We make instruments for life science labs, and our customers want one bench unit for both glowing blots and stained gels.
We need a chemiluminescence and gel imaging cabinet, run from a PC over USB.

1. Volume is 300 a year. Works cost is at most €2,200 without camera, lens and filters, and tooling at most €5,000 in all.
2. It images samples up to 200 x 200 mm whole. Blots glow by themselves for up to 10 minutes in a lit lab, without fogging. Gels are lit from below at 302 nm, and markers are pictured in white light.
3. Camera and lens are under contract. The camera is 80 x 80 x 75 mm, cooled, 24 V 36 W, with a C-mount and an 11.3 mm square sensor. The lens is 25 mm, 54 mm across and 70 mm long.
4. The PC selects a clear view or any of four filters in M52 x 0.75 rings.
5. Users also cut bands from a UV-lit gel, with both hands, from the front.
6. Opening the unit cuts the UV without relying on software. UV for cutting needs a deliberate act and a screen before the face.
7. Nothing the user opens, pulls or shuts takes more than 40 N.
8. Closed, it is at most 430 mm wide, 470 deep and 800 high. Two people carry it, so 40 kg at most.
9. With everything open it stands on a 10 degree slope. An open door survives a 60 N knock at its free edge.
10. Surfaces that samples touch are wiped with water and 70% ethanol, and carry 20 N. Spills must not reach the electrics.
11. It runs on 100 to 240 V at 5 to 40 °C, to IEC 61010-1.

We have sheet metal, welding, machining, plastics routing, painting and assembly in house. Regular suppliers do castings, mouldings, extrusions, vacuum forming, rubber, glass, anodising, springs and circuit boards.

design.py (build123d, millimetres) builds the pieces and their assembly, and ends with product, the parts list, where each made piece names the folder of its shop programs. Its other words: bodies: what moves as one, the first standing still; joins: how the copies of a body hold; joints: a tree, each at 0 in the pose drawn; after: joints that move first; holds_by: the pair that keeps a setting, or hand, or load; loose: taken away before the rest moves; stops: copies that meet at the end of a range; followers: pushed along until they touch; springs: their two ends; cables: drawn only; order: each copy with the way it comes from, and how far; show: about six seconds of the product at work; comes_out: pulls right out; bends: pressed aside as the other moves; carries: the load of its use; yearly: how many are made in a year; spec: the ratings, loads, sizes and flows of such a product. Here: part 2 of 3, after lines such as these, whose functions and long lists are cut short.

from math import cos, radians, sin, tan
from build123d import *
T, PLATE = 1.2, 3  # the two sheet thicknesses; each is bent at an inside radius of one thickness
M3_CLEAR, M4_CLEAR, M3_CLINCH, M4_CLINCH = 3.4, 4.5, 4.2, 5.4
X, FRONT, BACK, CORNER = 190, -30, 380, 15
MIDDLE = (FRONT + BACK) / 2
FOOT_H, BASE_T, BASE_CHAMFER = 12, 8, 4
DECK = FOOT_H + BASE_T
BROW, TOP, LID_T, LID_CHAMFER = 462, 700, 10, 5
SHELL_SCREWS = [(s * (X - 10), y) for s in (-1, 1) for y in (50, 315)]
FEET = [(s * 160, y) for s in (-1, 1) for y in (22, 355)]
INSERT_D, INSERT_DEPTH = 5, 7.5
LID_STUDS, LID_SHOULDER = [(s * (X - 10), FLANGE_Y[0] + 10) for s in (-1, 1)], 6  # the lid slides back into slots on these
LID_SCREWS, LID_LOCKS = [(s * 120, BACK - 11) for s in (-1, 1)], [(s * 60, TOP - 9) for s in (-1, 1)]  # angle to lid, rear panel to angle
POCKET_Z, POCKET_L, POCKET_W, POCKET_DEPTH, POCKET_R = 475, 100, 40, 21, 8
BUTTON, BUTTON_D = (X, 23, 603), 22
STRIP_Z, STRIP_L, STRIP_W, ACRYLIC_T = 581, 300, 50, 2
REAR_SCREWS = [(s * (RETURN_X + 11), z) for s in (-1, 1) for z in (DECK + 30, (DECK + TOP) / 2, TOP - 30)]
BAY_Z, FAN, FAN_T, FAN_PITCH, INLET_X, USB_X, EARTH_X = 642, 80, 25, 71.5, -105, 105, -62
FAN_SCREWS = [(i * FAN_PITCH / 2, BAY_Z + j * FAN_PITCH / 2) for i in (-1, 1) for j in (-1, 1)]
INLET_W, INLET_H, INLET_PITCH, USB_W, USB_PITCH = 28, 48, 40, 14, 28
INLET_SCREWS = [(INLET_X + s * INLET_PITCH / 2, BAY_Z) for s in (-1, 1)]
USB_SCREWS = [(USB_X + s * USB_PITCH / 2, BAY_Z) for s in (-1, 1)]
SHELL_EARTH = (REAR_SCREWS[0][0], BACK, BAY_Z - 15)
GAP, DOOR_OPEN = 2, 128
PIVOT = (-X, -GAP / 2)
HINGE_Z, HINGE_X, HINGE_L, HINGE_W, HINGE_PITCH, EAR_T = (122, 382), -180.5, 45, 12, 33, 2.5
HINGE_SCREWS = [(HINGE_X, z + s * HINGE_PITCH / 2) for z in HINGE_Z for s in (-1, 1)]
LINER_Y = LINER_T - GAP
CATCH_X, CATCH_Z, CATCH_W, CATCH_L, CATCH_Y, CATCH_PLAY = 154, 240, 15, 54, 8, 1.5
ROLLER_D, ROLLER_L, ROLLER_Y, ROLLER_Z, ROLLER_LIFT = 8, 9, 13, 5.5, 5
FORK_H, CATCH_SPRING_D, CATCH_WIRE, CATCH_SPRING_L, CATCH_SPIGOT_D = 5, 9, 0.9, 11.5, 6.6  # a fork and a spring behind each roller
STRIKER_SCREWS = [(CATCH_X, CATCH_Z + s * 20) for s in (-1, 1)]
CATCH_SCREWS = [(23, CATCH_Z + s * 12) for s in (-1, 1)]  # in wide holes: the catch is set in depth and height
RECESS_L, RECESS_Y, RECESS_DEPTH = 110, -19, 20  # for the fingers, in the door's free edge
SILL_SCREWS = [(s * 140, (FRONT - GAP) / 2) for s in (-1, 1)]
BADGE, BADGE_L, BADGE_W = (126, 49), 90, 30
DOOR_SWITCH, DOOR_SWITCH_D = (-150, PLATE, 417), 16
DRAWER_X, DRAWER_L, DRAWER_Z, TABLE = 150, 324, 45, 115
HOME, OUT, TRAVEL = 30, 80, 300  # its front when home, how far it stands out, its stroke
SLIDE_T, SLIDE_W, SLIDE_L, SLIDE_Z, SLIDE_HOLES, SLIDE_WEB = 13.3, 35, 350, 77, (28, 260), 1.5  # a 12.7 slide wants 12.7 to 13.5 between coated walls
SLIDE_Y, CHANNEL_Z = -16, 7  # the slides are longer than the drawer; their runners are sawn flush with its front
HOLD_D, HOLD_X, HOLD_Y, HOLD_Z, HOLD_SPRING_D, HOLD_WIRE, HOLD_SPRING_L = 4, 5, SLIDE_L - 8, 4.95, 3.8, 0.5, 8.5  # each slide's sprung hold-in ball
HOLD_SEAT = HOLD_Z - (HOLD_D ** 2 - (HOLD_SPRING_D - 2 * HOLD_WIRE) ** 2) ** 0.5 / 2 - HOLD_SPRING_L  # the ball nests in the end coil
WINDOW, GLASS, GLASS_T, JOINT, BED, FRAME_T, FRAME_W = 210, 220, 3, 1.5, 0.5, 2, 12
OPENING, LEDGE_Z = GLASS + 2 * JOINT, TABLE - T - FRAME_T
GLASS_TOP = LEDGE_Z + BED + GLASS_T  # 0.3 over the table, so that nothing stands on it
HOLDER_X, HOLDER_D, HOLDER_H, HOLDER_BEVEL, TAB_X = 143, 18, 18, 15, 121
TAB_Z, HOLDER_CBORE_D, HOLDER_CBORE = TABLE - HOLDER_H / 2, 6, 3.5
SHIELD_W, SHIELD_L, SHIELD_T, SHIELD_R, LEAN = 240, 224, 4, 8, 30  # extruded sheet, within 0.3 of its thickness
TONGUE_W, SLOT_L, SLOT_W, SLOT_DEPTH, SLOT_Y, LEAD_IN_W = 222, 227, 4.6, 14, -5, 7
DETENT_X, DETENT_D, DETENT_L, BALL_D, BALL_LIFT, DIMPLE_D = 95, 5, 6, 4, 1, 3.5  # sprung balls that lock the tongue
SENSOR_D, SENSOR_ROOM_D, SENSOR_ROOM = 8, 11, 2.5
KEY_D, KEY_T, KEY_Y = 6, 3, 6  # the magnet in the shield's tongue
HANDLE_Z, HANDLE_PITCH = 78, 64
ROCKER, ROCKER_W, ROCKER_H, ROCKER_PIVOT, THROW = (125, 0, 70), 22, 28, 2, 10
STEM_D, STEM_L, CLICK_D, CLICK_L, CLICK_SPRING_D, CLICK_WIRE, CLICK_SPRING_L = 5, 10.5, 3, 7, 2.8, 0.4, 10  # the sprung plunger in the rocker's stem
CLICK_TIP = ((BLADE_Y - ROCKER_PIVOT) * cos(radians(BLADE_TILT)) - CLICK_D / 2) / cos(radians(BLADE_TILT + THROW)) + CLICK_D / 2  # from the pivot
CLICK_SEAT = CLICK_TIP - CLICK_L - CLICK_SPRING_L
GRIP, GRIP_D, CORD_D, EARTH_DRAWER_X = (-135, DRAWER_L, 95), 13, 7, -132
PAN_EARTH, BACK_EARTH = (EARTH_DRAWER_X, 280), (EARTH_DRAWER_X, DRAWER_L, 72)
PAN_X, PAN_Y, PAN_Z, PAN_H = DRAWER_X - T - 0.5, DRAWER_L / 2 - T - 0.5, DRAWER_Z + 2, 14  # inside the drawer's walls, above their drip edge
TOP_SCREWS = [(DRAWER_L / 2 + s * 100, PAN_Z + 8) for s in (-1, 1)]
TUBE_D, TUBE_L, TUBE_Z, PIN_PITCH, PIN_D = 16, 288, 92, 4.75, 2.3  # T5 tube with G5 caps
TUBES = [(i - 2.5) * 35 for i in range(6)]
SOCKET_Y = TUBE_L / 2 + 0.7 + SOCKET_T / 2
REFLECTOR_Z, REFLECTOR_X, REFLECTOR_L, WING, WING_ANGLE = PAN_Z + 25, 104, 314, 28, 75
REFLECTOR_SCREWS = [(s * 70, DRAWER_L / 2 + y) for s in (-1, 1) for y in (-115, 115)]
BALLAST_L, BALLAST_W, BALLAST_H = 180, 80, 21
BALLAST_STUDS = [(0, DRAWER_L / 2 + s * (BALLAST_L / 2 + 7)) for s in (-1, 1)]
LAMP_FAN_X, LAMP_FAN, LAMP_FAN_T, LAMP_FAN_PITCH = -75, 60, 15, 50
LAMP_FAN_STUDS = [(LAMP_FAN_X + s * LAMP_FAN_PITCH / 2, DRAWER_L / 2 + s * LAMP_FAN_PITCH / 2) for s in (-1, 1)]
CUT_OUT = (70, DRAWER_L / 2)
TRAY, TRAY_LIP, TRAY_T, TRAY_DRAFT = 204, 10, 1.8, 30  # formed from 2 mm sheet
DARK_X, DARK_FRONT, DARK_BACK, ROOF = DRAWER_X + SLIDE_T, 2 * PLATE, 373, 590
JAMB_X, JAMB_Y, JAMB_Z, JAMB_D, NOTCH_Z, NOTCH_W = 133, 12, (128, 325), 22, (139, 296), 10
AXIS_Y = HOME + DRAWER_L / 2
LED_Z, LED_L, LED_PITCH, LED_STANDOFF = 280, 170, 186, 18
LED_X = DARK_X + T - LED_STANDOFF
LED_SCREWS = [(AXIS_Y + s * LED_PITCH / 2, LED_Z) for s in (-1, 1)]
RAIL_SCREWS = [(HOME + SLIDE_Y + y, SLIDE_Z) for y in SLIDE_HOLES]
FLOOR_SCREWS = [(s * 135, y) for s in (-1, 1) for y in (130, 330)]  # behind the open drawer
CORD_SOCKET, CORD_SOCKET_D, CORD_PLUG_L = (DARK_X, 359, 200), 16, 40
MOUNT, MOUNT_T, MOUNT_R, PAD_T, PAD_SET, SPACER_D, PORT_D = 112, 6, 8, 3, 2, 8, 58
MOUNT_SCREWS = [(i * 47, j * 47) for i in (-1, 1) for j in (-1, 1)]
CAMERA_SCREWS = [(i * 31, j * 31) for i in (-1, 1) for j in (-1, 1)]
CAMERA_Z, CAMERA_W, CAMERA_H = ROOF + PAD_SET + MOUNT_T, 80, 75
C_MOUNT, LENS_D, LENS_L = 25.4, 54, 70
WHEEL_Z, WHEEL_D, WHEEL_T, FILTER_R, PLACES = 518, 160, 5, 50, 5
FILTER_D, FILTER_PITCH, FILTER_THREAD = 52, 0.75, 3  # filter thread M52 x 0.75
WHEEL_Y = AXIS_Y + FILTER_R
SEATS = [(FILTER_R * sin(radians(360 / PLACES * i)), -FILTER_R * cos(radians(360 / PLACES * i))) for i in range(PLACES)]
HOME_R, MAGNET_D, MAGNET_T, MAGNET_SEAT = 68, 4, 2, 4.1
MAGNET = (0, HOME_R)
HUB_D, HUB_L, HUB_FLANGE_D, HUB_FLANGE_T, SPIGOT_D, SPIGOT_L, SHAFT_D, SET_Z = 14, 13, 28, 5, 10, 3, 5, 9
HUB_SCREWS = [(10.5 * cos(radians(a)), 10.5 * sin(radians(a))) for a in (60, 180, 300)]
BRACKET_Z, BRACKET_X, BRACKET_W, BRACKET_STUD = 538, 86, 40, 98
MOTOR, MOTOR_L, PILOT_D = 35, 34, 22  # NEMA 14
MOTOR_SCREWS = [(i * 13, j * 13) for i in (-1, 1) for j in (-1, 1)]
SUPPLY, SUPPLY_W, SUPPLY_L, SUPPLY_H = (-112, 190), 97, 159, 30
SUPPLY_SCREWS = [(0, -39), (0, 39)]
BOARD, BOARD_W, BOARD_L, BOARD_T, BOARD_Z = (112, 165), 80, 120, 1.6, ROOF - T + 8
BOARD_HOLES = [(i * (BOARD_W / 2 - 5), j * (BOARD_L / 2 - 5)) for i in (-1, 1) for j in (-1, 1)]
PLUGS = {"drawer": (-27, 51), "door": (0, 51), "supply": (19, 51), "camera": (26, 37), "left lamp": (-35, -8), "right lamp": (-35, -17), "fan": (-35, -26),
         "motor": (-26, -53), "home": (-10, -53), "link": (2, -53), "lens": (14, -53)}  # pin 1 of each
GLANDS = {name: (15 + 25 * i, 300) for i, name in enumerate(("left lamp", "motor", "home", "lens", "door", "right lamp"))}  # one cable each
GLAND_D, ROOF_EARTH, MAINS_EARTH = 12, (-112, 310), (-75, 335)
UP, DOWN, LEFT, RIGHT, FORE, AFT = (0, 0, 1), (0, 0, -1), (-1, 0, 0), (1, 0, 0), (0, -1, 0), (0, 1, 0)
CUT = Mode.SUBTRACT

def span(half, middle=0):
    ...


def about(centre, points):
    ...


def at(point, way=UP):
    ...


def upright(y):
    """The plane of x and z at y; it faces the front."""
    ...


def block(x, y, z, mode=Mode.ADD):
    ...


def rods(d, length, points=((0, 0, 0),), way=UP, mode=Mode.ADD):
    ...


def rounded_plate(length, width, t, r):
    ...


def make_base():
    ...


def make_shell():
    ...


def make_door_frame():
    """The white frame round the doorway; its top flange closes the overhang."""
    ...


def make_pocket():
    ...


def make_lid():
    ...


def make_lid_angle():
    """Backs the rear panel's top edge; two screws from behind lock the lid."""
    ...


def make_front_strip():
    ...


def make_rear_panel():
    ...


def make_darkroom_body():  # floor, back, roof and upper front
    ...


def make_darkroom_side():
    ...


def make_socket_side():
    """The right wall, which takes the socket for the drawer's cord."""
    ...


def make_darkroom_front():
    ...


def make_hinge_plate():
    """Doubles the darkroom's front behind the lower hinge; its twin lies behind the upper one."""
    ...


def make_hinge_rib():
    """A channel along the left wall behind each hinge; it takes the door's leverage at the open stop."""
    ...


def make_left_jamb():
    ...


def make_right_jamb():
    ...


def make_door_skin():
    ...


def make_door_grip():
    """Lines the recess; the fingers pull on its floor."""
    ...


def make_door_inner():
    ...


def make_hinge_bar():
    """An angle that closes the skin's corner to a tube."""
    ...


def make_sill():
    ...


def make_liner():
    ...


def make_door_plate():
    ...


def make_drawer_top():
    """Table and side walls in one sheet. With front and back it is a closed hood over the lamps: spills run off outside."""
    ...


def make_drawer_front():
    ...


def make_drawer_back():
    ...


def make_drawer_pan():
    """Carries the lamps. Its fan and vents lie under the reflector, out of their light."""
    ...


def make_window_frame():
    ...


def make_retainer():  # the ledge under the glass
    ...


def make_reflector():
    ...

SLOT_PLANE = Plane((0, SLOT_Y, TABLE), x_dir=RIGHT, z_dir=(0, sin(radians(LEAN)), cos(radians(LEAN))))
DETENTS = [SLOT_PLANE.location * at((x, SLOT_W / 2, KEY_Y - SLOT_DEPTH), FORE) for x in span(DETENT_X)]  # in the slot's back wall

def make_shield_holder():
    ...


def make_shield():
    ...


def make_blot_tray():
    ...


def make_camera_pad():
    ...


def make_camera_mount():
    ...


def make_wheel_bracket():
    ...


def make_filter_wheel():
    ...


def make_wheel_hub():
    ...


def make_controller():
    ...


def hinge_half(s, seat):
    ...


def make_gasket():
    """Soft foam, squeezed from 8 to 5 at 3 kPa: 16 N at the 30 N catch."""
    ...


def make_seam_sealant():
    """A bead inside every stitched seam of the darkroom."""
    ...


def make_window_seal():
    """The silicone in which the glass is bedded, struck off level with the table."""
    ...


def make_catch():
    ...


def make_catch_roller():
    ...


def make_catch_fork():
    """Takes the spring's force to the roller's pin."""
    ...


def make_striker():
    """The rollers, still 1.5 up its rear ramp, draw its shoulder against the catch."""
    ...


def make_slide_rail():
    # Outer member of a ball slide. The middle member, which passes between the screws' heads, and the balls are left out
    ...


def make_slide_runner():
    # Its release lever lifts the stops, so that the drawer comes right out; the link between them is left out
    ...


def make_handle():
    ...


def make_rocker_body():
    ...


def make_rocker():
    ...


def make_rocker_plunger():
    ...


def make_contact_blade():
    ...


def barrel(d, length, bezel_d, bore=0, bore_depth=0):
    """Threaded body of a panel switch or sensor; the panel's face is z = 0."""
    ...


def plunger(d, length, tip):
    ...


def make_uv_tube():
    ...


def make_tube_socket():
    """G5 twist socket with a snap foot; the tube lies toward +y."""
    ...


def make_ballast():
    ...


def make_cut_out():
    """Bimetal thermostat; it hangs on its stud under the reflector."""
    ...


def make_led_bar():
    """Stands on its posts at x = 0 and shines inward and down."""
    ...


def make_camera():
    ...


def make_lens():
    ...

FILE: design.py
def make_motor():
    with BuildPart() as p:
        add(rounded_plate(MOTOR, MOTOR, MOTOR_L, 4))
        rods(PILOT_D, 2, way=DOWN)
        rods(SHAFT_D + 0.04, 22, [(0, 0, -2)], mode=CUT)
        rods(3, 5, [(*q, 0) for q in MOTOR_SCREWS], mode=CUT)
    return p.part


def make_motor_shaft():
    with BuildPart() as p:
        Cylinder(SHAFT_D / 2 - 0.01, 40)
        block((2, 3), span(3), (-20, -4), CUT)  # flat for the set screw
    return p.part


def make_supply():
    with BuildPart() as p:
        block(span(SUPPLY_W / 2), span(SUPPLY_L / 2), (0, SUPPLY_H))
        rods(3, 4, [(*q, 0) for q in SUPPLY_SCREWS], mode=CUT)  # screws may go in 3 at most
    return p.part


def fan(size, t, pitch, hole):
    with BuildPart() as p:
        add(rounded_plate(size, size, t, 4))
        rods(size - 4, t, mode=CUT)
        rods(30, t - 2)
        block(span(size / 2), span(2), (0, 2))
        block(span(2), span(size / 2), (0, 2))
        rods(hole, t, [(x, y, 0) for x in span(pitch / 2) for y in span(pitch / 2)], mode=CUT)
    return p.part


def make_inlet():
    """IEC C14 with fuse drawer and switch; it faces +y."""
    with BuildPart() as p:
        block(span(INLET_PITCH / 2 + 4), (0, 2.5), span(INLET_H / 2 + 3))
        block(span(INLET_W / 2), (-30, 0), span(INLET_H / 2))
        block(span(12.25), (-14.5, 2.5), (-22, -5.5), CUT)
        for x, z, tip in ((-7, -16, -2), (7, -16, -2), (0, -12, 1)):
            block(span(1, x), (-14.5, tip), span(2, z))
        block(span(12), (2.5, 3.5), (-3, 6))
        block(span(9), (2.5, 6), (10, 21))
        rods(M3_CLEAR, 2.5, [(x, 0, 0) for x in span(INLET_PITCH / 2)], AFT, CUT)
    return p.part


def make_usb_socket():
    with BuildPart() as p:
        block(span(USB_PITCH / 2 + 4), (-8, 0), span(8))
        block(span(9), (-28, 0), span(8))
        block(span(4.25), (-9, 0), span(3.9), CUT)  # type B
        rods(3, 7, [(x, 0, 0) for x in span(USB_PITCH / 2)], FORE, CUT)
    return p.part


def make_foot():
    with BuildPart() as p:
        Cone(11, 13, FOOT_H, align=(Align.CENTER, Align.CENTER, Align.MIN))
        rods(10, FOOT_H - 5, mode=CUT)
        rods(M4_CLEAR, FOOT_H, mode=CUT)
    return p.part


def cable_gland(d, flats, dome_d, height, bore):
    with BuildPart() as p:
        add(nut(d / 2, flats, 3.5))
        rods(d, 8, way=DOWN)
        rods(d - 0.4, height)
        rods(dome_d, height - 10.5, [(0, 0, 5.5)])
        rods(bore, height + 8, [(0, 0, -8)], mode=CUT)
    return p.part


def make_cord_grip():
    """Snaps into the drawer's back and turns the cord along it."""
    with BuildPart() as p:
        block(span(8), (0, 12), (-8, 14))
        rods(GRIP_D, 7, way=FORE)
        block(span(GRIP_D / 2 + 0.7), (-T - 2, -T), span(2))  # snap barbs
        rods(CORD_D + 0.2, 16.5, [(0, -7, 0)], AFT, CUT)
        rods(CORD_D + 0.2, 14, [(0, 6.5, 0)], mode=CUT)
    return p.part


def make_filter():
    with BuildPart() as p:
        rods(FILTER_D, FILTER_THREAD)
        rods(FILTER_D + 2, 5, way=DOWN)
        rods(FILTER_D - 5, FILTER_THREAD + 1, [(0, 0, FILTER_THREAD)], DOWN, CUT)
    return p.part


def make_lid_stud():
    with BuildPart() as p:
        rods(4, 5)
        rods(LID_SHOULDER, 1.5, way=DOWN)
        rods(10, 2.5, [(0, 0, -1.5)], DOWN)
        block(span(0.5), span(5), (-4, -3), CUT)
    return p.part


def make_detent():
    with BuildPart() as p:
        rods(DETENT_D + 0.08, DETENT_L, way=DOWN)  # sold oversize for a reamed hole
        rods(BALL_D + 0.06, DETENT_L - 1, way=DOWN, mode=CUT)
    return p.part


def make_cord_socket():
    """Panel socket with a threaded spigot for the plug's ring; the panel's face is z = 0."""
    with BuildPart() as p:
        rods(19, 1.5)
        rods(CORD_SOCKET_D, 14.5, [(0, 0, -7)])
    return p.part


def make_cord_plug():
    with BuildPart() as p:
        rods(18.5, 10, [(0, 0, 2)])
        rods(14, CORD_PLUG_L - 12, [(0, 0, 12)])
        rods(CORD_SOCKET_D, 7.5, mode=CUT)
    return p.part


def nut(d, flats, h):
    with BuildPart() as p:
        with BuildSketch():
            RegularPolygon(flats / 2, 6, major_radius=False)
            Circle(d / 2, mode=CUT)
        extrude(amount=h)
    return p.part


def sleeve(d, *steps):
    """Clinch nut, standoff or insert: (outside, from z, to z) for each step."""
    with BuildPart() as p:
        for outside, low, high in steps:
            rods(outside, high - low, [(0, 0, low)])
        rods(d, 100, [(0, 0, -50)], mode=CUT)
    return p.part


def coil(outside, wire, length):
    return sleeve(outside - 2 * wire, (outside, 0, length))


def pin(d, length):
    with BuildPart() as p:
        rods(d, length)
    return p.part


def set_screw(d, length):
    with BuildPart() as p:
        rods(d, length, way=DOWN)
        with BuildSketch():
            RegularPolygon(d / 4, 6, major_radius=False)
        extrude(amount=-d / 2, mode=CUT)
    return p.part


def screw(d, length, head):
    """Socket screw: head is "button", "cap", "sunk" or "pan"; z = 0 bears on the work."""
    across, high = {"button": (1.9 * d, 0.55 * d), "cap": (1.5 * d + 1, d), "sunk": (2.24 * d, 0.62 * d), "pan": (1.88 * d, 0.8 * d)}[head]
    with BuildPart() as p:
        if head == "sunk":
            Cone(d / 2, across / 2, high, align=(Align.CENTER, Align.CENTER, Align.MAX))
        else:
            rods(across, high)
            fillet(p.edges().group_by(Axis.Z)[-1], 0.25 if head == "cap" else 0.75 * high)
        rods(d, length, way=DOWN)
        with BuildSketch(Plane.XY.offset(0 if head == "sunk" else high)):
            RegularPolygon(d / 3, 6, major_radius=False)
        extrude(amount=-0.4 * d, mode=CUT)
    return p.part


DOOR = Pos(*PIVOT) * Rot(Z=-DOOR_OPEN) * Pos(-PIVOT[0], -PIVOT[1])
DRAWER = Pos(0, HOME - OUT, 0)
WHEEL = Pos(0, WHEEL_Y, WHEEL_Z)
HUB = WHEEL * Pos(0, 0, WHEEL_T)
BRACKET = Pos(0, WHEEL_Y, BRACKET_Z)
PANE = DRAWER * Pos(0, DRAWER_L / 2, 0)
EARTHS = [("Rear panel-1", at((EARTH_X, BACK, BAY_Z), FORE)), ("Darkroom body-1", Pos(*ROOF_EARTH, ROOF)), ("Shell-1", at(SHELL_EARTH, FORE) * Pos(0, 0, T)),
          ("Drawer pan-1", DRAWER * Pos(*PAN_EARTH, PAN_Z + T)), ("Drawer back-1", DRAWER * at(BACK_EARTH, FORE) * Pos(0, 0, T)),
          ("Darkroom body-1", Pos(*MAINS_EARTH, ROOF))]  # the last takes the inlet's earth alone
SHIELD = DRAWER * SLOT_PLANE.location * Pos(0, SLOT_W / 2, -SLOT_DEPTH) * Rot(X=90)
SIDES = ((-1, Rot(Y=180)), (1, Rot()))
RAILS = [Pos(s * DRAWER_X, HOME + SLIDE_Y, SLIDE_Z) * turn for s, turn in SIDES]
HOLDS = [place * Pos(HOLD_X, HOLD_Y) for place in RAILS]
FORKS = [Pos(CATCH_X, ROLLER_Y, CATCH_Z + s * ROLLER_Z) * turn for s, turn in SIDES]
ROCKED = DRAWER * Pos(ROCKER) * Pos(0, ROCKER_PIVOT, 0) * Rot(X=-THROW)
STEM = ROCKED * Rot(X=-90)

if __name__ == "__main__":
    clinch3, clinch4 = sleeve(3, (M3_CLINCH, -0.9, 0), (6.3, 0, 1.5)), sleeve(4, (M4_CLINCH, -0.9, 0), (7.9, 0, 2))
    nut3, nut4, nut8 = nut(3, 5.5, 2.4), nut(4, 7, 3.2), nut(SENSOR_D, 11, 2.5)
    gland, gland_nut = cable_gland(GLAND_D, 15, 16.7, 22, 6.5), nut(GLAND_D, 17, 4)
    m3x6, m4x6 = screw(3, 6, "button"), screw(4, 6, "button")
    sunk3x6, sunk4x12, stud4 = screw(3, 6, "sunk"), screw(4, 12, "sunk"), pin(4, 12)
    pocket, foot, detent = make_pocket(), make_foot(), make_detent()
    tube, socket, led, roller = make_uv_tube(), make_tube_socket(), make_led_bar(), make_catch_roller()
    rail, runner, rib = make_slide_rail(), make_slide_runner(), make_hinge_rib()
    fixed_half, door_half = hinge_half(1, PLATE + GAP / 2), hinge_half(-1, T + GAP / 2)

    assembly = Compound(children=[
        Location() * make_base(),  # Base-1
        *[Pos(*q) * foot for q in FEET],  # Foot
        *[at((*q, FOOT_H - 5), DOWN) * screw(4, 12, "button") for q in FEET],  # Foot screw
        Location() * make_shell(),  # Shell-1
        Location() * make_door_frame(),  # Door frame-1
        *[Plane((s * (X - T - POCKET_DEPTH), MIDDLE, POCKET_Z), AFT, (s, 0, 0)).location * pocket for s in (-1, 1)],  # Pocket
        *[Pos(*q, DECK + T) * clinch4 for q in SHELL_SCREWS],  # Shell nut
        *[at((*q, FOOT_H), DOWN) * sunk4x12 for q in SHELL_SCREWS],  # Shell screw
        Pos(0, 0, TOP) * make_lid(),  # Lid-1
        *[at((*q, TOP), DOWN) * sleeve(4, (INSERT_D, -6, 0)) for q in LID_STUDS + LID_SCREWS],  # Lid insert
        *[Pos(*q, TOP) * make_lid_stud() for q in LID_STUDS],  # Lid stud
        Location() * make_lid_angle(),  # Lid angle-1
        *[at((*q, TOP - T), DOWN) * m4x6 for q in LID_SCREWS],  # Lid screw
        *[at((x, BACK - T, z), FORE) * clinch4 for x, z in LID_LOCKS],  # Lid nut
        upright(FRONT).location * Pos(0, STRIP_Z) * make_front_strip(),  # Front strip-1
        at(BUTTON, RIGHT) * barrel(BUTTON_D, 32, 25, 17, 9),  # Power switch-1
        at(BUTTON, RIGHT) * Pos(0, 0, -7) * plunger(17, 8.5, 0.5),  # Power button-1
        at(BUTTON, LEFT) * Pos(0, 0, T) * nut(BUTTON_D, 25, 3),  # Power switch nut-1

        Location() * make_rear_panel(),  # Rear panel-1
        *[at((x, BACK - T, z), FORE) * clinch4 for x, z in REAR_SCREWS],  # Rear nut
        *[at((x, BACK + T, z), AFT) * m4x6 for x, z in REAR_SCREWS + LID_LOCKS],  # Rear screw
        upright(BACK).location * Pos(0, BAY_Z) * fan(FAN, FAN_T, FAN_PITCH, 3.8),  # Fan-1
        *[at((x, BACK + T, z), AFT) * screw(4.8, 9.5, "pan") for x, z in FAN_SCREWS],  # Fan screw
        Pos(INLET_X, BACK + T, BAY_Z) * make_inlet(),  # Mains inlet-1
        *[at((x, BACK, z), FORE) * nut3 for x, z in INLET_SCREWS],  # Inlet nut
        *[at((x, BACK + T + 2.5, z), AFT) * screw(3, 8, "button") for x, z in INLET_SCREWS],  # Inlet screw
        Pos(USB_X, BACK, BAY_Z) * make_usb_socket(),  # USB socket-1
        *[at((x, BACK + T, z), AFT) * m3x6 for x, z in USB_SCREWS],  # USB screw
        *[place * Pos(0, 0, -T) * stud4 for _, place in EARTHS],  # Earth stud
        *[place * sleeve(4.3, (8, 0, 0.5)) for _, place in EARTHS],  # Earth washer
        *[place * Pos(0, 0, 0.5) * nut4 for _, place in EARTHS],  # Earth nut

        Location() * make_darkroom_body(),  # Darkroom body-1
        Pos(-DARK_X - T, 0, 0) * make_darkroom_side(),  # Darkroom side-1
        Pos(DARK_X, 0, 0) * make_socket_side(),  # Socket side-1
        Location() * make_seam_sealant(),  # Seam sealant-1
        Location() * make_darkroom_front(),  # Darkroom front-1
        *[Pos(0, 0, z - HINGE_Z[0]) * make_hinge_plate() for z in HINGE_Z],  # Hinge plate
        *[Pos(-DARK_X - T, 0, z) * rib for z in HINGE_Z],  # Hinge rib
        Location() * make_left_jamb(),  # Left jamb-1
        Location() * make_right_jamb(),  # Right jamb-1
        *[Pos(*q, DECK + T) * sleeve(4.3, (12, 0, 1.5)) for q in FLOOR_SCREWS],  # Floor washer
        *[Pos(*q, DECK + T + 1.5) * screw(4, 10, "button") for q in FLOOR_SCREWS],  # Floor screw
        *[Pos(s * LED_X, AXIS_Y, LED_Z) * Rot(Z=90 + 90 * s) * led for s in (-1, 1)],  # LED bar
        *[at((s * (DARK_X + T), *q), (-s, 0, 0)) * sleeve(3, (M3_CLINCH, 0, LED_STANDOFF)) for s in (-1, 1) for q in LED_SCREWS],  # LED standoff
        *[at((s * (LED_X - 2), *q), (-s, 0, 0)) * m3x6 for s in (-1, 1) for q in LED_SCREWS],  # LED screw
        Pos(CATCH_X, 0, CATCH_Z) * make_catch(),  # Catch-1
        *[at((CATCH_X, ROLLER_Y, CATCH_Z + s * ROLLER_Z), RIGHT) * roller for s in (-1, 1)],  # Catch roller
        *[place * make_catch_fork() for place in FORKS],  # Catch fork
        *[place * Pos(0, 0, FORK_H) * coil(CATCH_SPRING_D, CATCH_WIRE, CATCH_SPRING_L) for place in FORKS],  # Catch spring
        *[at((JAMB_X, *q), LEFT) * sleeve(3.2, (9, 0, 0.8)) for q in CATCH_SCREWS],  # Catch washer
        *[at((JAMB_X - 0.8, *q), LEFT) * screw(3, 8, "button") for q in CATCH_SCREWS],  # Catch screw
        at(DOOR_SWITCH, FORE) * barrel(DOOR_SWITCH_D, 28, 18, 12, 7),  # Door switch-1
        at(DOOR_SWITCH, FORE) * Pos(0, 0, -4.5) * plunger(12, 8.5, 1.5),  # Door switch plunger-1
        at(DOOR_SWITCH, AFT) * Pos(0, 0, PLATE) * nut(DOOR_SWITCH_D, 19, 3),  # Door switch nut-1

        *[Pos(*PIVOT, z) * fixed_half for z in HINGE_Z],  # Hinge body
        *[DOOR * Pos(*PIVOT, z) * door_half for z in HINGE_Z],  # Hinge leaf
        *[at((x, PLATE - EAR_T, z), FORE) * screw(3, 10, "sunk") for x, z in HINGE_SCREWS],  # Hinge screw
        *[DOOR * at((x, EAR_T - GAP - T, z), AFT) * sunk3x6 for x, z in HINGE_SCREWS],  # Leaf screw
        DOOR * make_door_skin(),  # Door skin-1
        DOOR * make_door_grip(),  # Door grip-1
        DOOR * make_door_inner(),  # Door inner-1
        DOOR * make_hinge_bar(),  # Hinge bar-1
        DOOR * make_sill(),  # Sill-1
        *[DOOR * Pos(*q, DECK + T) * clinch4 for q in SILL_SCREWS],  # Sill nut
        *[DOOR * at((*q, FOOT_H), DOWN) * sunk4x12 for q in SILL_SCREWS],  # Sill screw
        DOOR * make_liner(),  # Liner-1
        DOOR * make_gasket(),  # Gasket-1
        DOOR * upright(FRONT).location * Pos(*BADGE) * make_door_plate(),  # Door plate-1
        DOOR * Pos(CATCH_X, LINER_Y, CATCH_Z) * make_striker(),  # Striker-1
        *[DOOR * at((x, -GAP - T, z), FORE) * clinch3 for x, z in STRIKER_SCREWS],  # Striker nut
        *[DOOR * at((x, LINER_Y + T, z), AFT) * screw(3, 8, "pan") for x, z in STRIKER_SCREWS],  # Striker screw

        *[place * rail for place in RAILS],  # Slide rail
        *[place * Pos(0, 0, HOLD_Z) * Sphere(HOLD_D / 2) for place in HOLDS],  # Slide ball
        *[place * Pos(0, 0, HOLD_SEAT) * coil(HOLD_SPRING_D, HOLD_WIRE, HOLD_SPRING_L) for place in HOLDS],  # Slide spring
        *[DRAWER * Pos(s * DRAWER_X, SLIDE_Y, SLIDE_Z) * turn * runner for s, turn in SIDES],  # Slide runner
        *[at((s * (DARK_X + T), *q), (s, 0, 0)) * clinch4 for s in (-1, 1) for q in RAIL_SCREWS],  # Rail nut
        *[at((s * (DARK_X - SLIDE_WEB), *q), (-s, 0, 0)) * m4x6 for s in (-1, 1) for q in RAIL_SCREWS],  # Rail screw
        *[DRAWER * at((s * (DRAWER_X - T), SLIDE_Y + y, SLIDE_Z), (-s, 0, 0)) * clinch4 for s in (-1, 1) for y in SLIDE_HOLES],  # Runner nut
        *[DRAWER * at((s * (DRAWER_X + SLIDE_WEB), SLIDE_Y + y, SLIDE_Z), (s, 0, 0)) * m4x6 for s in (-1, 1) for y in SLIDE_HOLES],  # Runner screw
        DRAWER * make_drawer_pan(),  # Drawer pan-1
        DRAWER * make_drawer_top(),  # Drawer top-1
        DRAWER * make_drawer_front(),  # Drawer front-1
        DRAWER * make_drawer_back(),  # Drawer back-1
        *[DRAWER * at((s * (PAN_X - T), *q), (-s, 0, 0)) * clinch3 for s in (-1, 1) for q in TOP_SCREWS],  # Top nut
        *[DRAWER * at((s * DRAWER_X, *q), (s, 0, 0)) * m3x6 for s in (-1, 1) for q in TOP_SCREWS],  # Top screw
        PANE * Pos(0, 0, LEDGE_Z) * make_window_frame(),  # Window frame-1
        PANE * Pos(0, 0, LEDGE_Z - T) * make_retainer(),  # Retainer-1
        PANE * Pos(0, 0, LEDGE_Z) * make_window_seal(),  # Window seal-1
        PANE * Pos(0, 0, GLASS_TOP - GLASS_T) * rounded_plate(GLASS, GLASS, GLASS_T, 2),  # UV window-1
        DRAWER * Pos(0, 0, REFLECTOR_Z) * make_reflector(),  # Reflector-1
        *[DRAWER * Pos(*q, PAN_Z) * sleeve(3, (M3_CLINCH, 0, REFLECTOR_Z - PAN_Z)) for q in REFLECTOR_SCREWS],  # Reflector standoff
        *[DRAWER * Pos(*q, REFLECTOR_Z + T) * m3x6 for q in REFLECTOR_SCREWS],  # Reflector screw
        *[PANE * Pos(x, s * SOCKET_Y, REFLECTOR_Z + T) * Rot(Z=90 + 90 * s) * socket for x in TUBES for s in (-1, 1)],  # Tube socket
        *[PANE * Pos(x, 0, TUBE_Z) * tube for x in TUBES],  # UV tube
        PANE * Pos(0, 0, PAN_Z + T) * make_ballast(),  # Ballast-1
        *[DRAWER * Pos(*q, PAN_Z) * pin(3, 8) for q in BALLAST_STUDS],  # Ballast stud
        *[DRAWER * Pos(*q, PAN_Z + T + 1.5) * nut3 for q in BALLAST_STUDS],  # Ballast nut
        PANE * Pos(LAMP_FAN_X, 0, PAN_Z + T) * fan(LAMP_FAN, LAMP_FAN_T, LAMP_FAN_PITCH, M3_CLEAR),  # Lamp fan-1
        *[DRAWER * Pos(*q, PAN_Z) * pin(3, 20) for q in LAMP_FAN_STUDS],  # Lamp fan stud
        *[DRAWER * Pos(*q, PAN_Z + T + LAMP_FAN_T) * nut3 for q in LAMP_FAN_STUDS],  # Lamp fan nut
        DRAWER * Pos(*CUT_OUT, REFLECTOR_Z) * make_cut_out(),  # Thermal cut-out-1
        DRAWER * Pos(*CUT_OUT, REFLECTOR_Z + T) * nut4,  # Cut-out nut-1
        DRAWER * Pos(0, 0, HANDLE_Z) * make_handle(),  # Handle-1
        *[DRAWER * at((s * HANDLE_PITCH / 2, T, HANDLE_Z), AFT) * m4x6 for s in (-1, 1)],  # Handle screw
        DRAWER * Pos(ROCKER) * make_rocker_body(),  # Rocker switch-1
        ROCKED * make_rocker(),  # Rocker-1
        STEM * Pos(0, 0, CLICK_TIP - CLICK_D / 2) * make_rocker_plunger(),  # Rocker plunger-1
        STEM * Pos(0, 0, CLICK_SEAT) * coil(CLICK_SPRING_D, CLICK_WIRE, CLICK_SPRING_L),  # Rocker spring-1
        DRAWER * Pos(ROCKER) * make_contact_blade(),  # Contact blade-1
        DRAWER * make_shield_holder(),  # Shield holder-1
        *[DRAWER * at((s * TAB_X, HOLDER_CBORE - HOLDER_D, TAB_Z), FORE) * screw(3, 20, "cap") for s in (-1, 1)],  # Holder screw
        *[DRAWER * at((s * TAB_X, T, TAB_Z), AFT) * clinch3 for s in (-1, 1)],  # Holder nut
        *[DRAWER * place * detent for place in DETENTS],  # Detent
        *[DRAWER * place * Pos(0, 0, BALL_LIFT - BALL_D / 2) * Sphere(BALL_D / 2) for place in DETENTS],  # Detent ball
        DRAWER * at((0, 0, TAB_Z), FORE) * barrel(SENSOR_D, 20, 10),  # Shield switch-1
        DRAWER * at((0, T, TAB_Z), AFT) * nut8,  # Shield switch nut-1
        SHIELD * make_shield(),  # Shield-1
        SHIELD * Pos(0, KEY_Y, (SHIELD_T - KEY_T) / 2) * pin(KEY_D, KEY_T),  # Shield magnet-1
        PANE * Pos(0, 0, GLASS_TOP) * make_blot_tray(),  # Blot tray-1
        DRAWER * Pos(GRIP) * Rot(Y=90) * make_cord_grip(),  # Cord grip-1
        at(CORD_SOCKET, LEFT) * make_cord_socket(),  # Cord socket-1
        at(CORD_SOCKET, RIGHT) * Pos(0, 0, T) * nut(CORD_SOCKET_D, 19, 3),  # Cord socket nut-1
        at(CORD_SOCKET, LEFT) * make_cord_plug(),  # Cord plug-1
        *[Pos(*q, ROOF) * gland for q in GLANDS.values()],  # Gland
        *[at((*q, ROOF - T), DOWN) * gland_nut for q in GLANDS.values()],  # Gland nut

        Pos(0, AXIS_Y, ROOF) * make_camera_pad(),  # Camera pad-1
        *[Pos(*q, ROOF) * sleeve(4.3, (SPACER_D, 0, PAD_SET)) for q in about((0, AXIS_Y), MOUNT_SCREWS)],  # Mount spacer
        Pos(0, AXIS_Y, ROOF + PAD_SET) * make_camera_mount(),  # Camera mount-1
        *[at((*q, ROOF - T), DOWN) * clinch4 for q in about((0, AXIS_Y), MOUNT_SCREWS)],  # Mount nut
        *[Pos(*q, CAMERA_Z) * screw(4, 12, "cap") for q in about((0, AXIS_Y), MOUNT_SCREWS)],  # Mount screw
        Pos(0, AXIS_Y, CAMERA_Z) * make_camera(),  # Camera-1
        *[at((*q, ROOF + PAD_SET), DOWN) * screw(3, 12, "sunk") for q in about((0, AXIS_Y), CAMERA_SCREWS)],  # Camera screw
        Pos(0, AXIS_Y, CAMERA_Z) * make_lens(),  # Lens-1
        BRACKET * make_wheel_bracket(),  # Wheel bracket-1
        *[at((x, WHEEL_Y, ROOF), DOWN) * stud4 for x in span(BRACKET_STUD)],  # Bracket stud
        *[at((x, WHEEL_Y, ROOF - 2 * T), DOWN) * nut4 for x in span(BRACKET_STUD)],  # Bracket nut
        BRACKET * Pos(0, 0, T) * make_motor(),  # Motor-1
        BRACKET * Pos(0, 0, T) * make_motor_shaft(),  # Motor shaft-1
        *[BRACKET * at((*q, 0), DOWN) * screw(3, 5, "pan") for q in MOTOR_SCREWS],  # Motor screw
        BRACKET * Pos(HOME_R, 0, T) * barrel(SENSOR_D, 14, 11),  # Home sensor-1
        BRACKET * at((HOME_R, 0, 0), DOWN) * nut8,  # Home sensor nut-1
        WHEEL * make_filter_wheel(),  # Filter wheel-1
        HUB * make_wheel_hub(),  # Wheel hub-1
        HUB * at((HUB_D / 2, 0, SET_Z), RIGHT) * set_screw(3, 5),  # Set screw-1

        *[WHEEL * at((*q, 0), DOWN) * screw(3, 10, "button") for q in HUB_SCREWS],  # Hub screw
        WHEEL * Pos(*SEATS[1]) * make_filter(),  # Emission filter-1
        WHEEL * Pos(*MAGNET, WHEEL_T - MAGNET_T) * pin(MAGNET_D, MAGNET_T),  # Home magnet-1
        Pos(*SUPPLY, ROOF) * make_supply(),  # Power supply-1
        *[at((*q, ROOF - T), DOWN) * screw(3, 4, "pan") for q in about(SUPPLY, SUPPLY_SCREWS)],  # Supply screw
        Pos(*BOARD, BOARD_Z) * make_controller(),  # Controller-1
        *[Pos(*q, ROOF - T) * sleeve(3, (M3_CLINCH, 0, 8)) for q in about(BOARD, BOARD_HOLES)],  # Board standoff
        *[Pos(*q, BOARD_Z + BOARD_T) * m3x6 for q in about(BOARD, BOARD_HOLES)],  # Board screw
    ])


def made(names, material, finish):
    return {name: {"folder": name.lower().replace(" ", "_"), "material": material, "finish": finish} for name in names.split(", ")}


def unit(what, finish, grams, *threads, **more):
    return {"bought": what, "finish": finish, "grams": grams, "threads": list(threads), **more}


def thread(d, pitch, start, end, male=False):
    return {"male": male, "d": d, "pitch": pitch, "from": start, "to": end}


def lock_nut(d, pitch, h):
    return unit(f"lock nut M{d}x{pitch}", "stainless steel", d / 8, thread(d, pitch, (0, 0, 0), (0, 0, h)))


def sprung(what, wire, outside, free, coils):
    """A bought unit's name, with the steel coil spring that comes fitted in it."""
    rate = 81500 * wire ** 4 / (8 * (outside - wire) ** 3 * coils)
    return f"{what}; compression spring {wire} x {outside} x {free}, free length {free}, {coils} active coils, {rate:.1f} N/mm"


def barrel_thread(d, length):
    return thread(d, 1, (0, 0, 0), (0, 0, -length), True)


def n(name, last, first=1):
    return [f"{name}-{i}" for i in range(first, last + 1)]


def put(copies, way=None, travel=30, **more):
    return {"put": [copies] if isinstance(copies, str) else copies, **({"from": way, "travel": travel} if way else {}), **more}


def group(name, *steps):
    return {"group": name, "steps": list(steps)}


def on(place, *point):
    return tuple(round(v, 2) for v in (place * Pos(*point)).position)


def spring(copy, place, *ends):
    """Each end is (body, z along place)."""
    return {"copy": copy, **{key: [body, on(place, 0, 0, z)] for key, (body, z) in zip(("from", "to"), ends)}}


def cable(d, colour, *stations):
    """Each station is (point, direction), on the cabinet, or (point, direction, "drawer") in the drawer's own sizes."""
    return {"d": d, "finish": f"{colour} rubber", "through": [[s[2], on(DRAWER, *s[0]), s[1]] if s[2:] else ["cabinet", *s] for s in stations]}


def plug(name, pin=0):
    return (BOARD[0] + PLUGS[name][0] + 3.96 * pin, BOARD[1] + PLUGS[name][1], BOARD_Z + BOARD_T), UP


def into_darkroom(name):
    """From a plug of the controller down through its own gland in the roof."""
    x, y = GLANDS[name]
    return plug(name), ((x, y, ROOF + 28), DOWN), ((x, y, ROOF - 12), DOWN)


STEEL, ALU, WHITE, BLACK, GREY = "steel DC01", "aluminium 6061-T6", "#f1f1f1 paint", "#1c1d20 paint", "#27282b paint"
STANDARD = {  # screws of the wheel, hinges, catch and slides go in with thread locker
    "CLINCH M3": ["Striker nut", "Top nut"], "CLINCH M4": ["Shell nut", "Rear nut", "Lid nut", "Sill nut", "Mount nut", "Rail nut"],
    "STUD M4x12": ["Bracket stud"], "STUD M3x8": ["Ballast stud"], "STUD M3x20": ["Lamp fan stud"], "INSERT M4x6": ["Lid insert"],
    "STANDOFF M3x8": ["Board standoff"], "STANDOFF M3x18": ["LED standoff"], "STANDOFF M3x25": ["Reflector standoff"],
    "ISO4032 M3": ["Inlet nut", "Ballast nut", "Lamp fan nut"], "ISO4032 M4": ["Earth nut", "Bracket nut", "Cut-out nut"],
    "ISO7380 M3x6": ["USB screw", "LED screw", "Top screw", "Reflector screw", "Board screw"], "ISO7380 M3x8": ["Inlet screw", "Catch screw"],
    "ISO7045 M3x4": ["Supply screw"], "ISO7045 M3x5": ["Motor screw"], "MAGNET 6x3": ["Shield magnet"],
    "ISO7380 M3x10": ["Hub screw"], "ISO7380 M4x6": ["Lid screw", "Rear screw", "Rail screw", "Runner screw", "Handle screw"],
    "ISO7380 M4x10": ["Floor screw"], "ISO7380 M4x12": ["Foot screw"], "ISO7045 M3x8": ["Striker screw"], "TAPPING 4.8x9.5": ["Fan screw"],
    "ISO10642 M3x12": ["Camera screw"], "ISO10642 M4x12": ["Shell screw", "Sill screw"],
    "ISO4762 M3x20": ["Holder screw"], "ISO4762 M4x12": ["Mount screw"], "ISO4026 M3x5": ["Set screw"], "MAGNET 4x2": ["Home magnet"]}
FOR_STAINLESS = {"Holder nut": "CLINCH M3", "Runner nut": "CLINCH M4", "Earth stud": "STUD M4x12"}  # harder than the drawer's 304 sheet
HINGE, CATCH = "concealed hinge 12 x 45, 180 degrees", sprung("double roller catch 30 N", CATCH_WIRE, CATCH_SPRING_D, free=17, coils=4)
SLIDE = sprung("telescopic ball slide 35 x 350, travel 300, with hold-in detent (ball at 8 N) and release lever, load 200 N", HOLD_WIRE, HOLD_SPRING_D, free=11.5, coils=8)
POWER, INTERLOCK = "latching push button switch 22 mm, 24 V 10 A", "plunger door switch 16 mm, 1 NO + 1 NC, switching at 1.5 mm, 24 V 5 A"
ROCKER_SWITCH = sprung("rocker switch 22 x 28, IP65, 24 V 10 A, 4 N", CLICK_WIRE, CLICK_SPRING_D, free=13.5, coils=12)
STEPPER = "stepper motor NEMA 14, 24 V 10 W"
DETENT = "press-in ball spring plunger 5 x 6, stainless, 4.5 to 9 N"
WALLS = ("Darkroom side-1", "Socket side-1")
CLINCHED = [("Shell nut", 4, "Shell"), ("Rear nut", 6, "Shell"), ("Lid nut", 2, "Lid angle"), ("Sill nut", 2, "Door inner"), ("Striker nut", 2, "Door inner"),
            ("Runner nut", 4, "Drawer top"), ("Holder nut", 2, "Drawer front"), ("Top nut", 4, "Drawer pan"),
            ("Reflector standoff", 4, "Drawer pan"), ("Ballast stud", 2, "Drawer pan"), ("Lamp fan stud", 2, "Drawer pan"),
            ("Mount nut", 4, "Darkroom body"), ("Bracket stud", 2, "Darkroom body"), ("Board standoff", 4, "Darkroom body")]
WELDED = [("Door frame-1", "Shell-1"), ("Pocket-1", "Shell-1"), ("Pocket-2", "Shell-1"), ("Door inner-1", "Door skin-1"), ("Hinge bar-1", "Door skin-1"),
          ("Door grip-1", "Door skin-1"), ("Left jamb-1", WALLS[0]), ("Right jamb-1", WALLS[1]),
          *[(other, "Darkroom body-1") for other in (*WALLS, "Darkroom front-1")],  # TIG stitches, closed by the sealant
          *[(wall, "Darkroom front-1") for wall in WALLS],  # unbroken TIG fillets
          *[pair for rib, plate in zip(n("Hinge rib", 2), n("Hinge plate", 2)) for pair in ((rib, WALLS[0]), (rib, plate), (plate, "Darkroom front-1"))],
          ("Drawer front-1", "Drawer top-1"), ("Drawer back-1", "Drawer top-1"),  # unbroken TIG seams, ground flush
          ("Window frame-1", "Drawer top-1"), ("Retainer-1", "Window frame-1")]  # spot welds
GLUED = [("Front strip-1", "Shell-1"), ("Door plate-1", "Door skin-1"), ("Liner-1", "Door inner-1"), ("Gasket-1", "Door inner-1"),  # acrylic transfer tape
         ("Home magnet-1", "Filter wheel-1"), ("Shield magnet-1", "Shield-1"), ("Shield holder-1", "Drawer front-1"),  # neutral silicone
         *[("Window seal-1", other) for other in ("Drawer top-1", "Retainer-1", "UV window-1")],  # the sealants bond by themselves
         *[("Seam sealant-1", other) for other in (*WALLS, "Darkroom body-1", "Darkroom front-1")]]
IN_DOOR = [*n("Hinge leaf", 2), *n("Leaf screw", 4), "Door skin-1", "Door grip-1", "Door inner-1", "Hinge bar-1", "Sill-1", *n("Sill nut", 2), *n("Sill screw", 2),
           "Liner-1", "Gasket-1", "Door plate-1", "Striker-1", *n("Striker nut", 2), *n("Striker screw", 2)]
IN_DRAWER = ["Drawer top-1", "Drawer front-1", "Drawer back-1", "Drawer pan-1", *n("Slide runner", 2), *n("Runner screw", 4), *n("Runner nut", 4),
             *n("Top nut", 4), *n("Top screw", 4), "UV window-1", "Window seal-1", "Window frame-1", "Retainer-1",
             "Reflector-1", *n("Reflector standoff", 4), *n("Reflector screw", 4), *n("Tube socket", 12), *n("UV tube", 6),
             "Ballast-1", *n("Ballast stud", 2), *n("Ballast nut", 2), "Lamp fan-1", *n("Lamp fan stud", 2), *n("Lamp fan nut", 2), "Thermal cut-out-1", "Cut-out nut-1",
             "Handle-1", *n("Handle screw", 2), "Rocker switch-1", "Contact blade-1", "Shield holder-1", *n("Holder screw", 2), *n("Holder nut", 2), *n("Detent", 2),
             "Shield switch-1", "Shield switch nut-1", "Cord grip-1", *n("Earth stud", 5, 4), *n("Earth washer", 5, 4), *n("Earth nut", 5, 4)]
DOOR_IN = (sin(radians(DOOR_OPEN)), cos(radians(DOOR_OPEN)), 0)  # the way the liner faces
DOOR_OUT = tuple(-v for v in DOOR_IN)
SLOT_WAY, BALL_WAY = tuple(SLOT_PLANE.z_dir), tuple(SLOT_PLANE.y_dir)
BALLS = list(zip(("left ball", "right ball"), n("Detent ball", 2), DETENTS))
ROLLERS = (("lower roller", "Catch roller-1", -1), ("upper roller", "Catch roller-2", 1))
HOLD_INS = list(zip(("left hold-in", "right hold-in"), n("Slide ball", 2), HOLDS))
BY_CATCH = [[copy, "Striker-1"] for copy in n("Catch roller", 2)] + n("Catch spring", 2)
BY_SLIDES = [list(pair) for pair in zip(n("Slide ball", 2), n("Slide runner", 2))] + n("Slide spring", 2)


SUPPLY_END, INLET_END, BALLAST_END = SUPPLY[1] + SUPPLY_L / 2, BACK + T - 30, PAN_Z + 12
terminal = lambda i, way: ((SUPPLY[0] - 30 + 12 * i, SUPPLY_END, ROOF + 15), way)  # 0 L, 1 N, 2 earth, 4 minus, 5 plus
REAR_STUD, ROOF_STUD, SHELL_STUD, _, _, MAINS_STUD = [on(place, 0, 0, 10) for _, place in EARTHS]
PAN_STUD, BACK_STUD = (*PAN_EARTH, PAN_Z + T + 10), (EARTH_DRAWER_X, DRAWER_L - T - 10, BACK_EARTH[2])
# The drawer's lead has seven cores: earth, two for the lamps and two for each switch. It runs down outside the darkroom to the socket;
# from the plug, 430 of UV-proof cord hangs in a loop behind the drawer. In the drawer its cores are drawn from the grip on
TO_SOCKET = [((DARK_X + 6, 340, ROOF), DOWN), ((DARK_X + 9, CORD_SOCKET[1], 260), DOWN), ((DARK_X + 7, *CORD_SOCKET[1:]), LEFT)]
CORD_END = ((GRIP[0], DRAWER_L - 7, GRIP[2]), FORE, "drawer")
cut_out_tab = lambda s: (CUT_OUT[0] + 15 * s, CUT_OUT[1], REFLECTOR_Z - 10.6)
LAMP_PLUS, LAMP_MINUS = [(BALLAST_W / 2, DRAWER_L / 2 + y, BALLAST_END) for y in (60, 80)]
CABLES = [
    # The door carries no wiring and is bonded only through its hinges.
    cable(2.5, "brown", ((INLET_X - 7, INLET_END, BAY_Z), FORE), terminal(0, FORE)),
    cable(2.5, "blue", ((INLET_X + 7, INLET_END, BAY_Z), FORE), terminal(1, FORE)),
    cable(2.5, "green", ((INLET_X, INLET_END, BAY_Z - 12), FORE), (MAINS_STUD, DOWN)),
    cable(2.5, "green", (REAR_STUD, FORE), (ROOF_STUD, DOWN)), cable(2.5, "green", (ROOF_STUD, UP), terminal(2, FORE)),
    cable(2.5, "green", (ROOF_STUD, UP), (SHELL_STUD, AFT)), cable(2.5, "green", (ROOF_STUD, UP), ((0, 330, ROOF + 20), RIGHT), *TO_SOCKET),
    cable(2.5, "green", CORD_END, (BACK_STUD, AFT, "drawer")),
    cable(2.5, "green", (BACK_STUD, FORE, "drawer"), ((EARTH_DRAWER_X, 200, SLIDE_Z), FORE, "drawer"), (PAN_STUD, DOWN, "drawer")),
    cable(2.2, "black", terminal(4, AFT), ((0, 280, ROOF + 30), RIGHT), (plug("supply", 1)[0], DOWN)),
    cable(2.2, "red", terminal(5, AFT), ((0, 290, ROOF + 40), RIGHT), ((62, 200, ROOF + 45), FORE), ((X - 32, BUTTON[1] + 4, BUTTON[2]), RIGHT)),
    cable(2.2, "red", ((X - 32, BUTTON[1] - 4, BUTTON[2]), LEFT), ((125, 120, ROOF + 50), AFT), (plug("supply")[0], DOWN)),
    cable(4, "black", plug("camera"), ((12, AXIS_Y, CAMERA_Z + CAMERA_H), DOWN)), cable(3, "grey", plug("link"), ((0, AXIS_Y - 15, CAMERA_Z + CAMERA_H), DOWN)),
    cable(4.5, "black", ((USB_X, BACK - 28, BAY_Z), FORE), ((0, AXIS_Y + CAMERA_W / 2, CAMERA_Z + 25), FORE)),
    cable(3, "black", plug("fan"), ((70, 280, ROOF + 55), AFT), ((FAN / 2, BACK - 12, BAY_Z), LEFT)),
    cable(4.5, "grey", *into_darkroom("motor"), ((0, WHEEL_Y + MOTOR / 2, BRACKET_Z + 25), FORE)),  # four cores
    cable(3, "grey", *into_darkroom("home"), ((HOME_R, WHEEL_Y, BRACKET_Z + T + 1.5), DOWN)),
    cable(3, "grey", *into_darkroom("lens"), ((50, WHEEL_Y - 20, ROOF - 20), FORE), ((LENS_D / 2, AXIS_Y, ROOF - 25), LEFT)),
    cable(3, "black", *into_darkroom("right lamp"), ((LED_X - 6, AXIS_Y + 75, LED_Z + 9), DOWN)),
    cable(3, "black", *into_darkroom("left lamp"), ((0, DARK_BACK - 20, ROOF - 40), LEFT), ((6 - LED_X, AXIS_Y + 75, LED_Z + 9), DOWN)),
    cable(4, "black", *into_darkroom("door"), ((140, 200, ROOF - 30), FORE), ((0, 50, ROOF - 60), LEFT), ((DOOR_SWITCH[0], PLATE + 28, DOOR_SWITCH[2]), FORE)),
    cable(CORD_D, "black", plug("drawer"), ((130, 260, ROOF + 45), AFT), *TO_SOCKET),
    cable(CORD_D, "black", ((DARK_X - CORD_PLUG_L, *CORD_SOCKET[1:]), LEFT), ((40, DRAWER_L + 20, 32), LEFT, "drawer"),
          ((GRIP[0] + 16, DRAWER_L + 6.5, GRIP[2]), LEFT, "drawer"), ((GRIP[0], DRAWER_L + 1, GRIP[2]), FORE, "drawer"), CORD_END),
    cable(2.2, "red", CORD_END, ((-120, 300, BALLAST_END), RIGHT, "drawer"), ((100, 290, BALLAST_END), FORE, "drawer"), (cut_out_tab(1), LEFT, "drawer")),
    cable(2.2, "red", (cut_out_tab(-1), LEFT, "drawer"), (LAMP_PLUS, LEFT, "drawer")),
    cable(2.2, "black", CORD_END, ((-120, 295, BALLAST_END), RIGHT, "drawer"), ((55, 285, BALLAST_END), FORE, "drawer"), (LAMP_MINUS, LEFT, "drawer")),
    cable(3, "black", CORD_END, ((-120, 260, BALLAST_END), FORE, "drawer"), ((LAMP_FAN_X, (DRAWER_L + LAMP_FAN) / 2, BALLAST_END), FORE, "drawer")),
    cable(3, "grey", CORD_END, ((GRIP[0], 50, GRIP[2]), FORE, "drawer"), ((-100, 30, TAB_Z), RIGHT, "drawer"), ((0, 20, TAB_Z), FORE, "drawer")),
    *[cable(2, "red", CORD_END, ((GRIP[0] - 5, 50, GRIP[2]), FORE, "drawer"), ((-100, 33, TAB_Z), RIGHT, "drawer"), ((115, 33, TAB_Z), RIGHT, "drawer"),
            ((ROCKER[0], 26, z), FORE, "drawer")) for z in span(6, ROCKER[2])],
    *[cable(2.5, "white", ((0.4 * x, DRAWER_L / 2 + s * BALLAST_L / 2, BALLAST_END), (0, s, 0), "drawer"), ((x, DRAWER_L / 2 + s * SOCKET_Y, REFLECTOR_Z + T - 5), UP, "drawer"))
      for x in TUBES for s in (-1, 1)]]
ACTS = [
    {"act": "key press", "joint": "power", "from": 0, "to": 2, "grip": "Power button-1", "at": (X + 1.5, *BUTTON[1:]), "hold": "Base-1",
     "by": ["spring and latch of the bought switch"], "curve": [[0, 2], [1.5, 4], [1.7, 3.2], [2, 5]], "source": "usual for 22 mm buttons"},
    {"act": "door", "joint": "door", "from": DOOR_OPEN, "to": 0, "grip": "Door grip-1", "at": on(DOOR, X - 9, RECESS_Y, CATCH_Z), "hold": "Base-1",
     "by": [["Gasket-1", "Darkroom front-1"], *BY_CATCH],
     "curve": [[DOOR_OPEN, 8], [DOOR_OPEN - 0.5, 27], [DOOR_OPEN - 1.2, -25], [DOOR_OPEN - 1.8, -17], [DOOR_OPEN - 1.9, 0.3], [0, 0.3]], "source": "worked"},
    {"act": "drawer", "joint": "drawer", "from": -OUT, "to": TRAVEL - OUT, "grip": "Handle-1", "at": on(DRAWER, 0, -20, HANDLE_Z), "hold": "Base-1",
     "by": [*BY_SLIDES, "grease"],
     "curve": [[-OUT, 15], [1 - OUT, 17], [3 - OUT, -3], [4 - OUT, -2], [4.5 - OUT, 4], [TRAVEL - OUT - 2, 4], [TRAVEL - OUT, 15]], "source": "worked"},
    {"act": "lift", "joint": "tray", "from": 0, "to": 30, "grip": "Blot tray-1", "at": on(PANE, TRAY / 2 + 4, 0, GLASS_TOP + 8), "hold": "Base-1",
     "by": ["weight"], "curve": [[0, 0.9], [30, 0.9]], "source": "worked"},
    {"act": "lay the gel on the window", "mate": "agarose gel 100 x 70 x 5", "at": on(PANE, 0, 0, GLASS_TOP), "hold": "Base-1",
     "by": ["weight", "suction"], "curve": [[0, 0.4], [30, 0.4]], "source": "worked"},
    {"act": "pull the shield from its slot", "joint": "shield", "from": 0, "to": 20, "grip": "Shield-1", "at": on(SHIELD, 0, SLOT_DEPTH + SHIELD_L - 4, SHIELD_T / 2), "hold": "Base-1",
     "by": ["weight", ["Shield-1", "Shield holder-1"], "bought latch: two ball plungers"], "curve": [[0, 20], [0.5, 22], [2, 9], [6, 9], [8, 5], [SLOT_DEPTH, 2.6], [20, 2.6]], "source": "worked"},
    {"act": "key press", "joint": "rocker", "from": 0, "to": 2 * THROW, "grip": "Rocker-1", "at": on(DRAWER, ROCKER[0], -9.4, ROCKER[2] - 7), "hold": "Base-1",
     "by": ["Rocker plunger-1", "Rocker spring-1"], "curve": [[0, 3.7], [7, 3.1], [10, 0.5], [13, -1.6], [20, -2]], "source": "worked"},
    {"act": "drawer", "joint": "drawer", "from": TRAVEL - OUT, "to": -OUT, "grip": "Handle-1", "at": on(DRAWER, 0, -22, HANDLE_Z), "hold": "Base-1",
     "by": [*BY_SLIDES, "grease"], "curve": [[TRAVEL - OUT, 4], [4.5 - OUT, 4], [4 - OUT, 15], [3 - OUT, 17], [1 - OUT, -3], [-OUT, -2]], "source": "worked"},
    {"act": "door", "joint": "door", "from": 0, "to": DOOR_OPEN, "grip": "Door skin-1", "at": on(DOOR, CATCH_X, FRONT, CATCH_Z), "hold": "Base-1",
     "by": [["Gasket-1", "Darkroom front-1"], *BY_CATCH],
     "curve": [[0, 0.3], [DOOR_OPEN - 1.9, 0.3], [DOOR_OPEN - 1.8, 26], [DOOR_OPEN - 1.2, 36], [DOOR_OPEN - 0.5, -21], [DOOR_OPEN, -1]], "source": "worked"}]


def through_mouth(*moves):
    """Out of the darkroom by its mouth, after these moves."""
    return {"path": [*moves, (0, -450, 0)]}


product = {
    "name": "Chemiluminescence gel imaging cabinet",
    "yearly": 300,
    "pieces": {
        **made("Shell, Door frame, Pocket, Rear panel, Lid angle, Door skin, Door grip, Door inner", STEEL, WHITE),
        **made("Hinge bar", "mild steel S235", WHITE), **made("Hinge plate", "mild steel S235", BLACK),
        **made("Darkroom body, Darkroom side, Socket side, Darkroom front, Hinge rib, Left jamb, Right jamb, Wheel bracket", STEEL, BLACK),
        **made("Drawer pan", STEEL, GREY), **made("Drawer top, Drawer front, Drawer back, Window frame, Retainer", "stainless steel 304", GREY),
        **made("Base, Sill, Camera mount, Filter wheel, Wheel hub, Shield holder", ALU, "black anodised"),
        **made("Lid", "ABS V0", "#232326 plastic"), **made("Liner", "ABS", "#202126 plastic"),
        **made("Front strip, Door plate", "acrylic", "#18181a plastic"), **made("Shield", "acrylic", "#9a4514 clear"),
        **made("Reflector", "aluminium 5052-H32", "aluminium"), **made("Blot tray", "PP", "#141416 plastic"),
        **made("Camera pad", "foam", "black rubber"), **made("Controller", "FR4", "green"),
        **{name: {"bought": size} for size, names in STANDARD.items() for name in names},
